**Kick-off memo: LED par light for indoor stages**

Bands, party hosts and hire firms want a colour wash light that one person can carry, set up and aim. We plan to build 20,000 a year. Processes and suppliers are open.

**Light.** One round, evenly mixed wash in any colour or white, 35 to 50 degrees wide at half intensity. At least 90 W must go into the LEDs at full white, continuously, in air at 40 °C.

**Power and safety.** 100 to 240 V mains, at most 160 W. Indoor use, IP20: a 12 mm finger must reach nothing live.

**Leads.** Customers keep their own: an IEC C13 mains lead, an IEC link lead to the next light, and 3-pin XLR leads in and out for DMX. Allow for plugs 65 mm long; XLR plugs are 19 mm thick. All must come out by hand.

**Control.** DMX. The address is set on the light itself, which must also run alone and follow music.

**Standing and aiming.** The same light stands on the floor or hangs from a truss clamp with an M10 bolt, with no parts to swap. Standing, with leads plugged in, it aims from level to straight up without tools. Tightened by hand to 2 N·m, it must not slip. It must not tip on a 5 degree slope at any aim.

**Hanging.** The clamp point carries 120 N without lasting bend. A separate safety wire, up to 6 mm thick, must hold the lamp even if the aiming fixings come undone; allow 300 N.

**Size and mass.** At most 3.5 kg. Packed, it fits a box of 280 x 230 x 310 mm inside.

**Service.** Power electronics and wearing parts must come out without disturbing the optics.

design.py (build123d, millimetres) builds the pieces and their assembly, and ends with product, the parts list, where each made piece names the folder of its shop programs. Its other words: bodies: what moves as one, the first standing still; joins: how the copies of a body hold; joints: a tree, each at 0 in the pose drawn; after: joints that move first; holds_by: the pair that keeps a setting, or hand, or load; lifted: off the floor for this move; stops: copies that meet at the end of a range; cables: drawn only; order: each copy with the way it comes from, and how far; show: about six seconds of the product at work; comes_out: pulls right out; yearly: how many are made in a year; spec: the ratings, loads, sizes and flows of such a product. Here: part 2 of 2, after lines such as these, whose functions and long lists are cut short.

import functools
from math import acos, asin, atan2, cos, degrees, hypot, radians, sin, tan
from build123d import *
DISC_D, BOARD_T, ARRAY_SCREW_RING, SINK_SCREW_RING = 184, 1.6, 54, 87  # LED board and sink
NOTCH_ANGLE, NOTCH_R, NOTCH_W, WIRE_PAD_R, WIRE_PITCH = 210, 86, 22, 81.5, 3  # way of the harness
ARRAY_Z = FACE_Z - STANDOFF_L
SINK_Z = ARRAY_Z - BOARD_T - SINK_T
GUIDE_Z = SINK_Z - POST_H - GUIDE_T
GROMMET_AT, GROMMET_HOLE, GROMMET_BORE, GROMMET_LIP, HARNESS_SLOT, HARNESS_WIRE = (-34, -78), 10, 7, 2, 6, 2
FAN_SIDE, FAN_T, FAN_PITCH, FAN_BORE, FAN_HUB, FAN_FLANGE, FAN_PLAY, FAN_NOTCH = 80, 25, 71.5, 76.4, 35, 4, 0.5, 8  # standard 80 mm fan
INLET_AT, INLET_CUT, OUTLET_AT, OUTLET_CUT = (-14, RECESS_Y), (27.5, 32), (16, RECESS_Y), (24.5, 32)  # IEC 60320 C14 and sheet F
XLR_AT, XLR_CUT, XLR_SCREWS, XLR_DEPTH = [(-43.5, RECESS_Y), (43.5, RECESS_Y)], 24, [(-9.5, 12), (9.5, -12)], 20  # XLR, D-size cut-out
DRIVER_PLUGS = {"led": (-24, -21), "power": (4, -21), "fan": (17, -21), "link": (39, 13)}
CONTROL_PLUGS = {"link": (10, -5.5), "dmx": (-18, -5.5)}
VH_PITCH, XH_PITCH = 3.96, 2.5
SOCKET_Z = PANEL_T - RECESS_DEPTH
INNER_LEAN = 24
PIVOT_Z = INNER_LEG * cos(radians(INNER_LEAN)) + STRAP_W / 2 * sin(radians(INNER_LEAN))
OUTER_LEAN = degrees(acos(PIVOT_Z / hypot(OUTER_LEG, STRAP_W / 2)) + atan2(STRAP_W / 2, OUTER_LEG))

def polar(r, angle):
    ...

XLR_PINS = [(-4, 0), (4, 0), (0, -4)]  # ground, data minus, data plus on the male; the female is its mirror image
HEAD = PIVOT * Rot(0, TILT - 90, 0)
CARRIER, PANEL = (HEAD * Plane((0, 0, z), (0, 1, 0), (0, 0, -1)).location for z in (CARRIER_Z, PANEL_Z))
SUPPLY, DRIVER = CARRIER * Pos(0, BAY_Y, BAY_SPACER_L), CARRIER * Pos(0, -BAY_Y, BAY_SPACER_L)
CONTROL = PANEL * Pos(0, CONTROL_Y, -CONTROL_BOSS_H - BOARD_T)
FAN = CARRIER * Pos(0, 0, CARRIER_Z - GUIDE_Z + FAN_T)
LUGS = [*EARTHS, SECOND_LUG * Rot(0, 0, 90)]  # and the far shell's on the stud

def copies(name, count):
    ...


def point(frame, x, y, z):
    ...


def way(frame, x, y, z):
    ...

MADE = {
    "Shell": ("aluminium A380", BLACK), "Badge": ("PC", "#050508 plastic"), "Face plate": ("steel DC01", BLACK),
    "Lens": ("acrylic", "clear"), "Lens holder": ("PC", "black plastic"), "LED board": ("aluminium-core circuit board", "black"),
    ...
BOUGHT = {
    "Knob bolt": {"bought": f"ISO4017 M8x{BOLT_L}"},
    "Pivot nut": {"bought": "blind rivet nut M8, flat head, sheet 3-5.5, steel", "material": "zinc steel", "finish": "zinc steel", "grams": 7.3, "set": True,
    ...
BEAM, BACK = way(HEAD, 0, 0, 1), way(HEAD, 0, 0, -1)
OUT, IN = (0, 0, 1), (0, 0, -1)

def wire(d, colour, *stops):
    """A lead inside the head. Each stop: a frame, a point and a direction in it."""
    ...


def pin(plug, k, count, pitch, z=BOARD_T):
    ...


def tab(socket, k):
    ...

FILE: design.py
def xlr_pin(socket, k):
    x, y = XLR_PINS[k]
    return socket[0] + (x if socket == XLR_AT[0] else -x), socket[1] + y, SOCKET_Z - XLR_DEPTH - 4


def in_grommet(x, y):
    return CARRIER, (GROMMET_AT[0] + x, GROMMET_AT[1] + y, -GROMMET_LIP - 1), OUT

def from_lug(n):
    return LUGS[n], (10.5, 0, 1.65), (1, 0, 0)


def to_lug(n):
    return LUGS[n], (10.5, 0, 1.65), (-1, 0, 0)


NOTCH, EARTH = HEAD * Rot(0, 0, NOTCH_ANGLE), "green and yellow"
CABLES = [  # each lead is drawn to its pin or tab, without its plug, receptacle and slack
    # LED harness: 24 V, the four colours' returns, thermistor, ground
    *[wire(HARNESS_WIRE, colour, (NOTCH, (WIRE_PAD_R, y, ARRAY_Z + 1), (1, 0, 0)), (NOTCH, (NOTCH_R, y, ARRAY_Z + 1.6), (1, 0, 0)),
           (NOTCH, (NOTCH_R + 4, y, SINK_Z + 2), IN), (NOTCH, (NOTCH_R + 2, y * 0.7, GUIDE_Z), IN),
           in_grommet(*polar(HARNESS_WIRE if k else 0, 60 * k)), (DRIVER, (GROMMET_AT[0] + y * 0.7, -35, 8), OUT), (DRIVER, pin(DRIVER_PLUGS["led"], 6 - k, 7, VH_PITCH), IN))
      for k, colour in enumerate(("orange", "red", "green", "blue", "white", "yellow", "black")) for y in [(3 - k) * WIRE_PITCH]],
    # 24 V to the driver, and on to the fan
    *[wire(2, colour, (SUPPLY, (46, 4 * k - 2, BOARD_T + 9), OUT), (DRIVER, (48 + 3 * k, 24, 26), (0, -1, 0)), (DRIVER, (20, -8 - 3 * k, 22), (-1, -1, 0)), (DRIVER, pin(DRIVER_PLUGS["power"], k, 2, VH_PITCH), IN))
      for k, colour in enumerate(("red", "black"))],
    *[wire(1.4, colour, (FAN, (FAN_SIDE / 2, y, 1 - FAN_T), (1, 0, 1)), (FAN, (FAN_SIDE / 2 + 2, y, 0), OUT), (DRIVER, (56 + y, 24, 6), (0, -1, 1)), (DRIVER, (30, -14 + y, 18), (-2, -1, 0)),
           (DRIVER, pin(DRIVER_PLUGS["fan"], k, 2, XH_PITCH), IN)) for k, colour in enumerate(("red", "black")) for y in [1.5 * k - 0.75]],
    # 5 V, ground, four dimming signals and the thermistor, to the control board
    *[wire(1.1, "grey", (DRIVER, pin(DRIVER_PLUGS["link"], k, 7, XH_PITCH), OUT), (PANEL, (24 + 1.2 * k, 10, -54), (-1, 2, 2)), (CONTROL, pin(CONTROL_PLUGS["link"], k, 7, XH_PITCH, 0), OUT)) for k in range(7)],
    # DMX: from the output's solder cups to the input's, and on to the control board
    *[lead for k, colour in enumerate(("black", "white", "red")) for lead in (
        wire(1.2, colour, (PANEL, xlr_pin(XLR_AT[1], k), IN), (PANEL, (0, -34 - 1.5 * k, -54), (-1, 0, 0)), (PANEL, xlr_pin(XLR_AT[0], k), OUT)),
        wire(1.2, colour, (PANEL, xlr_pin(XLR_AT[0], k), IN), (PANEL, (-36 + 1.5 * k, 10, -50), (1, 2, 2)), (CONTROL, pin(CONTROL_PLUGS["dmx"], k, 3, XH_PITCH, 0), OUT)))],
    # Mains: fused live and neutral to the outlet and to the supply
    *[wire(2.4, colour, (PANEL, tab(INLET_AT, k), IN), (PANEL, tab(OUTLET_AT, k), OUT)) for k, colour in enumerate(("brown", "blue", EARTH))],
    *[wire(2.4, colour, (PANEL, tab(INLET_AT, k), IN), (SUPPLY, (-44 + 3 * k, -24, 18), (-1, 2, 0)), (SUPPLY, (-46, 4 * k - 2, BOARD_T + 9), IN)) for k, colour in enumerate(("brown", "blue"))],
    # Earth: three separate leads meet on the carrier's stud, which is reached through the rear mouth; the inlet's has its own nut and is pushed on its tab last
    wire(2.4, EARTH, (PANEL, tab(INLET_AT, 2), IN), (CARRIER, (-56, -16, 22), IN), to_lug(0)),
    wire(2.4, EARTH, from_lug(2), (CARRIER, (-72, -14, 58), (0, -1, -2)), (CARRIER, (-70, -20, 22), IN), to_lug(1)),
    wire(2.4, EARTH, from_lug(3), (CARRIER, (60, 10, 58), (-1, 0, -2)), (CARRIER, (0, 12, 30), (-1, 0, 0)), (CARRIER, (-56, 14, 20), (-1, 0, -2)), to_lug(4)),
]


def put(names, toward=None, travel=30):
    names = [names] if isinstance(names, str) else names
    return {"put": names, "from": toward, "travel": travel} if toward else {"put": names}


def group(name, *steps):
    return {"group": name, "steps": list(steps)}


def earth(n, fastener, toward, travel=30):
    return [put(name, toward, travel) for name in (f"Earth lug-{n}", f"Lock washer-{n}", fastener)]


NEAR, FAR = [0, -1, 0], [0, 1, 0]
ORDER = [
    *[group(f"{name} half", put(f"Shell-{k}"), put(f"Pivot nut-{k}", side), put(f"Badge-{k}", side), *earth(k + 2, f"Earth screw-{k}", inside))
      for k, name, side, inside in ((1, "near", NEAR, FAR), (2, "far", FAR, NEAR))],
    *[group(f"{name} knob", put(f"Knob bolt-{k}"), put(f"Knob-{k}", side)) for k, name, side in ((1, "near", NEAR), (2, "far", FAR))],
    group("LED array", put("LED board-1"), put(copies("LED", 18), BEAM)),
    group("controls", put("Control board-1"), put(copies("Button", 4), BACK)),
    *[group(f"optic {k}", put(f"Lens holder-{k}"), put(f"Lens-{k}", BEAM)) for k in range(1, 19)],
    group("power deck", put("Carrier-1"), put([*copies("Carrier spacer", 8), "Earth stud-1"], BEAM), put("Insulator-1", BACK), put("Grommet-1", BACK), *earth(1, "Earth nut-1", BACK)),
    group("engine", put("Heat sink-1"), put("@LED array", BEAM), put(copies("Array screw", 6), BEAM), put(copies("Standoff", 4), BEAM), *[put(f"@optic {k}", BEAM) for k in range(1, 19)],
          put(copies("Pillar", 4), BACK), put("Air guide-1", BACK, 40), put("@power deck", BACK, 60), put(copies("Carrier screw", 4), BACK, 50),
          put(["Fan frame-1", "Fan rotor-1"], BACK, 60), put(copies("Fan screw", 4), BACK, 60),
          put(["Power supply-1", "Driver board-1"], BACK), put(copies("Board screw", 8), BACK, 45), {"put": ["Cable tie-1"], "in_place": "tied"}),
    group("back", put("Rear panel-1"), put(["DMX input-1", "DMX output-1", "Display window-1"], BACK, 60), put(copies("Socket screw", 4), BACK, 45),
          put(["Mains inlet-1", "Mains outlet-1"], BACK, 70), put("@controls", BEAM, 60), put(copies("Control screw", 4), BEAM, 60)),
    put("@far half"), put("@engine", NEAR, 120), put(copies("Sink screw", 4)[:2], BEAM, 40),  # the engine is fast before the housing closes
    put("@near half", NEAR, 120), put(copies("Shell screw", 4)[:2], NEAR, 110), put(copies("Shell screw", 4)[2:], FAR, 110),
    put(copies("Sink screw", 4)[2:], BEAM, 40), put("Face plate-1", BEAM), put(copies("Face screw", 4), BEAM),
    put("Earth lug-5", BACK, 130), *earth(2, "Earth nut-2", BACK, 130), put("@back", BACK, 80), put(copies("Panel screw", 4), BACK),
    put("Friction washer-1", NEAR), put("Friction washer-2", FAR),
    put("Inner yoke-1", way(Rot(0, INNER_LEAN, 0), 0, 0, -1), 170), put("Yoke washer-1", NEAR), put("Yoke washer-2", FAR),
    put("Outer yoke-1", way(Rot(0, -OUTER_LEAN, 0), 0, 0, -1), 170),
    put("@near knob", NEAR, 40), put("@far knob", FAR, 40),
]
PIECES = {**{name: {"folder": name.lower().replace(" ", "_"), "material": material, "finish": finish} for name, (material, finish) in MADE.items()}, **BOUGHT}
IN_HEAD = {"Shell": 2, "Badge": 2, "Pivot nut": 2, "Friction washer": 2, "Lens": 18, "Lens holder": 18, "LED": 18, "Earth lug": 5, "Earth nut": 2, "Earth screw": 2,
           "Array screw": 6, "Carrier spacer": 8, "Board screw": 8,
           **dict.fromkeys(("Shell screw", "Face screw", "Standoff", "Sink screw", "Pillar", "Carrier screw", "Fan screw", "Panel screw", "Socket screw", "Control screw", "Button", "Lock washer"), 4),
           **dict.fromkeys(("Face plate", "LED board", "Heat sink", "Air guide", "Carrier", "Fan frame", "Insulator", "Power supply", "Driver board", "Rear panel", "Control board",
                            "Display window", "Mains inlet", "Mains outlet", "DMX input", "DMX output", "Earth stud", "Grommet", "Cable tie"), 1)}
AXLE, LOOSE = {"at": [0, 0, PIVOT_Z], "axis": FAR}, {"near knob": 180, "far knob": 180}

product = {
    "name": "LED PAR stage light, 18 x 8 W RGBW",
    "yearly": 20000,
    "pieces": PIECES,
    "bodies": {"stand": ["Inner yoke-1", *copies("Yoke washer", 2)], "outer yoke": ["Outer yoke-1"], "head": [c for name, count in IN_HEAD.items() for c in copies(name, count)],
               "near knob": ["Knob-1", "Knob bolt-1"], "far knob": ["Knob-2", "Knob bolt-2"], "rotor": ["Fan rotor-1"]},
    "joins": [*[[f"{a}-{k}", f"{b}-{k}", how] for k in (1, 2) for a, b, how in (("Knob", "Knob bolt", "overmould"), ("Badge", "Shell", "glue"), ("Friction washer", "Shell", "glue"), ("Pivot nut", "Shell", "stake"))],
              *[[c, "LED board-1", "solder"] for c in copies("LED", 18)], *[[c, "Control board-1", "solder"] for c in copies("Button", 4)],
              *[join for k in range(1, 19) for join in ([f"Lens-{k}", f"Lens holder-{k}", "snap"], [f"Lens holder-{k}", "LED board-1", "glue"])],
              *[[c, "Carrier-1", "press"] for c in [*copies("Carrier spacer", 8), "Earth stud-1"]],  # spacers and stud clinch the sheet under their heads
              ["Mains inlet-1", "Rear panel-1", "snap"], ["Mains outlet-1", "Rear panel-1", "snap"],
              ["Insulator-1", "Carrier-1", "glue"], ["Display window-1", "Rear panel-1", "glue"]],  # badges, films and friction washers are self-adhesive
    "joints": [{"name": "tilt", "type": "hinge", "on": "stand", "moves": "head", **AXLE, "after": LOOSE, "holds_by": ["Friction washer-1", "Inner yoke-1"]},
               {"name": "spread", "type": "hinge", "on": "stand", "moves": "outer yoke", **AXLE, "after": LOOSE, "holds_by": ["Outer yoke-1", "Yoke washer-1"], "lifted": True},  # both yokes turn on the knobs' bolts
               *[{"name": name, "type": "screw", "on": "head", "moves": name, **AXLE, "axis": side, "pitch": 1.25, "range": [0, 3600], "comes_out": True} for name, side in (("near knob", NEAR), ("far knob", FAR))],
               {"name": "fan", "type": "hinge", "on": "head", "moves": "rotor", "at": point(CARRIER, 0, 0, 0), "axis": BACK}],
    "stops": [{"joint": "near knob", "at": 0, "between": ["Knob-1", "Outer yoke-1"]}, {"joint": "far knob", "at": 0, "between": ["Knob-2", "Outer yoke-1"]}],
    "cables": CABLES,
    "order": ORDER,
    "show": [{"light": True, "seconds": 0.6}, {"move": {"near knob": 360, "far knob": 360}, "seconds": 0.8}, {"move": {"tilt": 60, "fan": 720}, "seconds": 1.4},
             {"move": {"tilt": -26, "fan": 1440}, "seconds": 1.6}, {"move": {"tilt": 0, "fan": 2160}, "seconds": 0.8}, {"move": {"near knob": 0, "far knob": 0}, "seconds": 0.8}],
    "spec": {"volts": 230, "watts": 144, "ip": 20, "grams": 3300, "loads": [{"joint": "near knob", "newton_metres": 3}]},
}
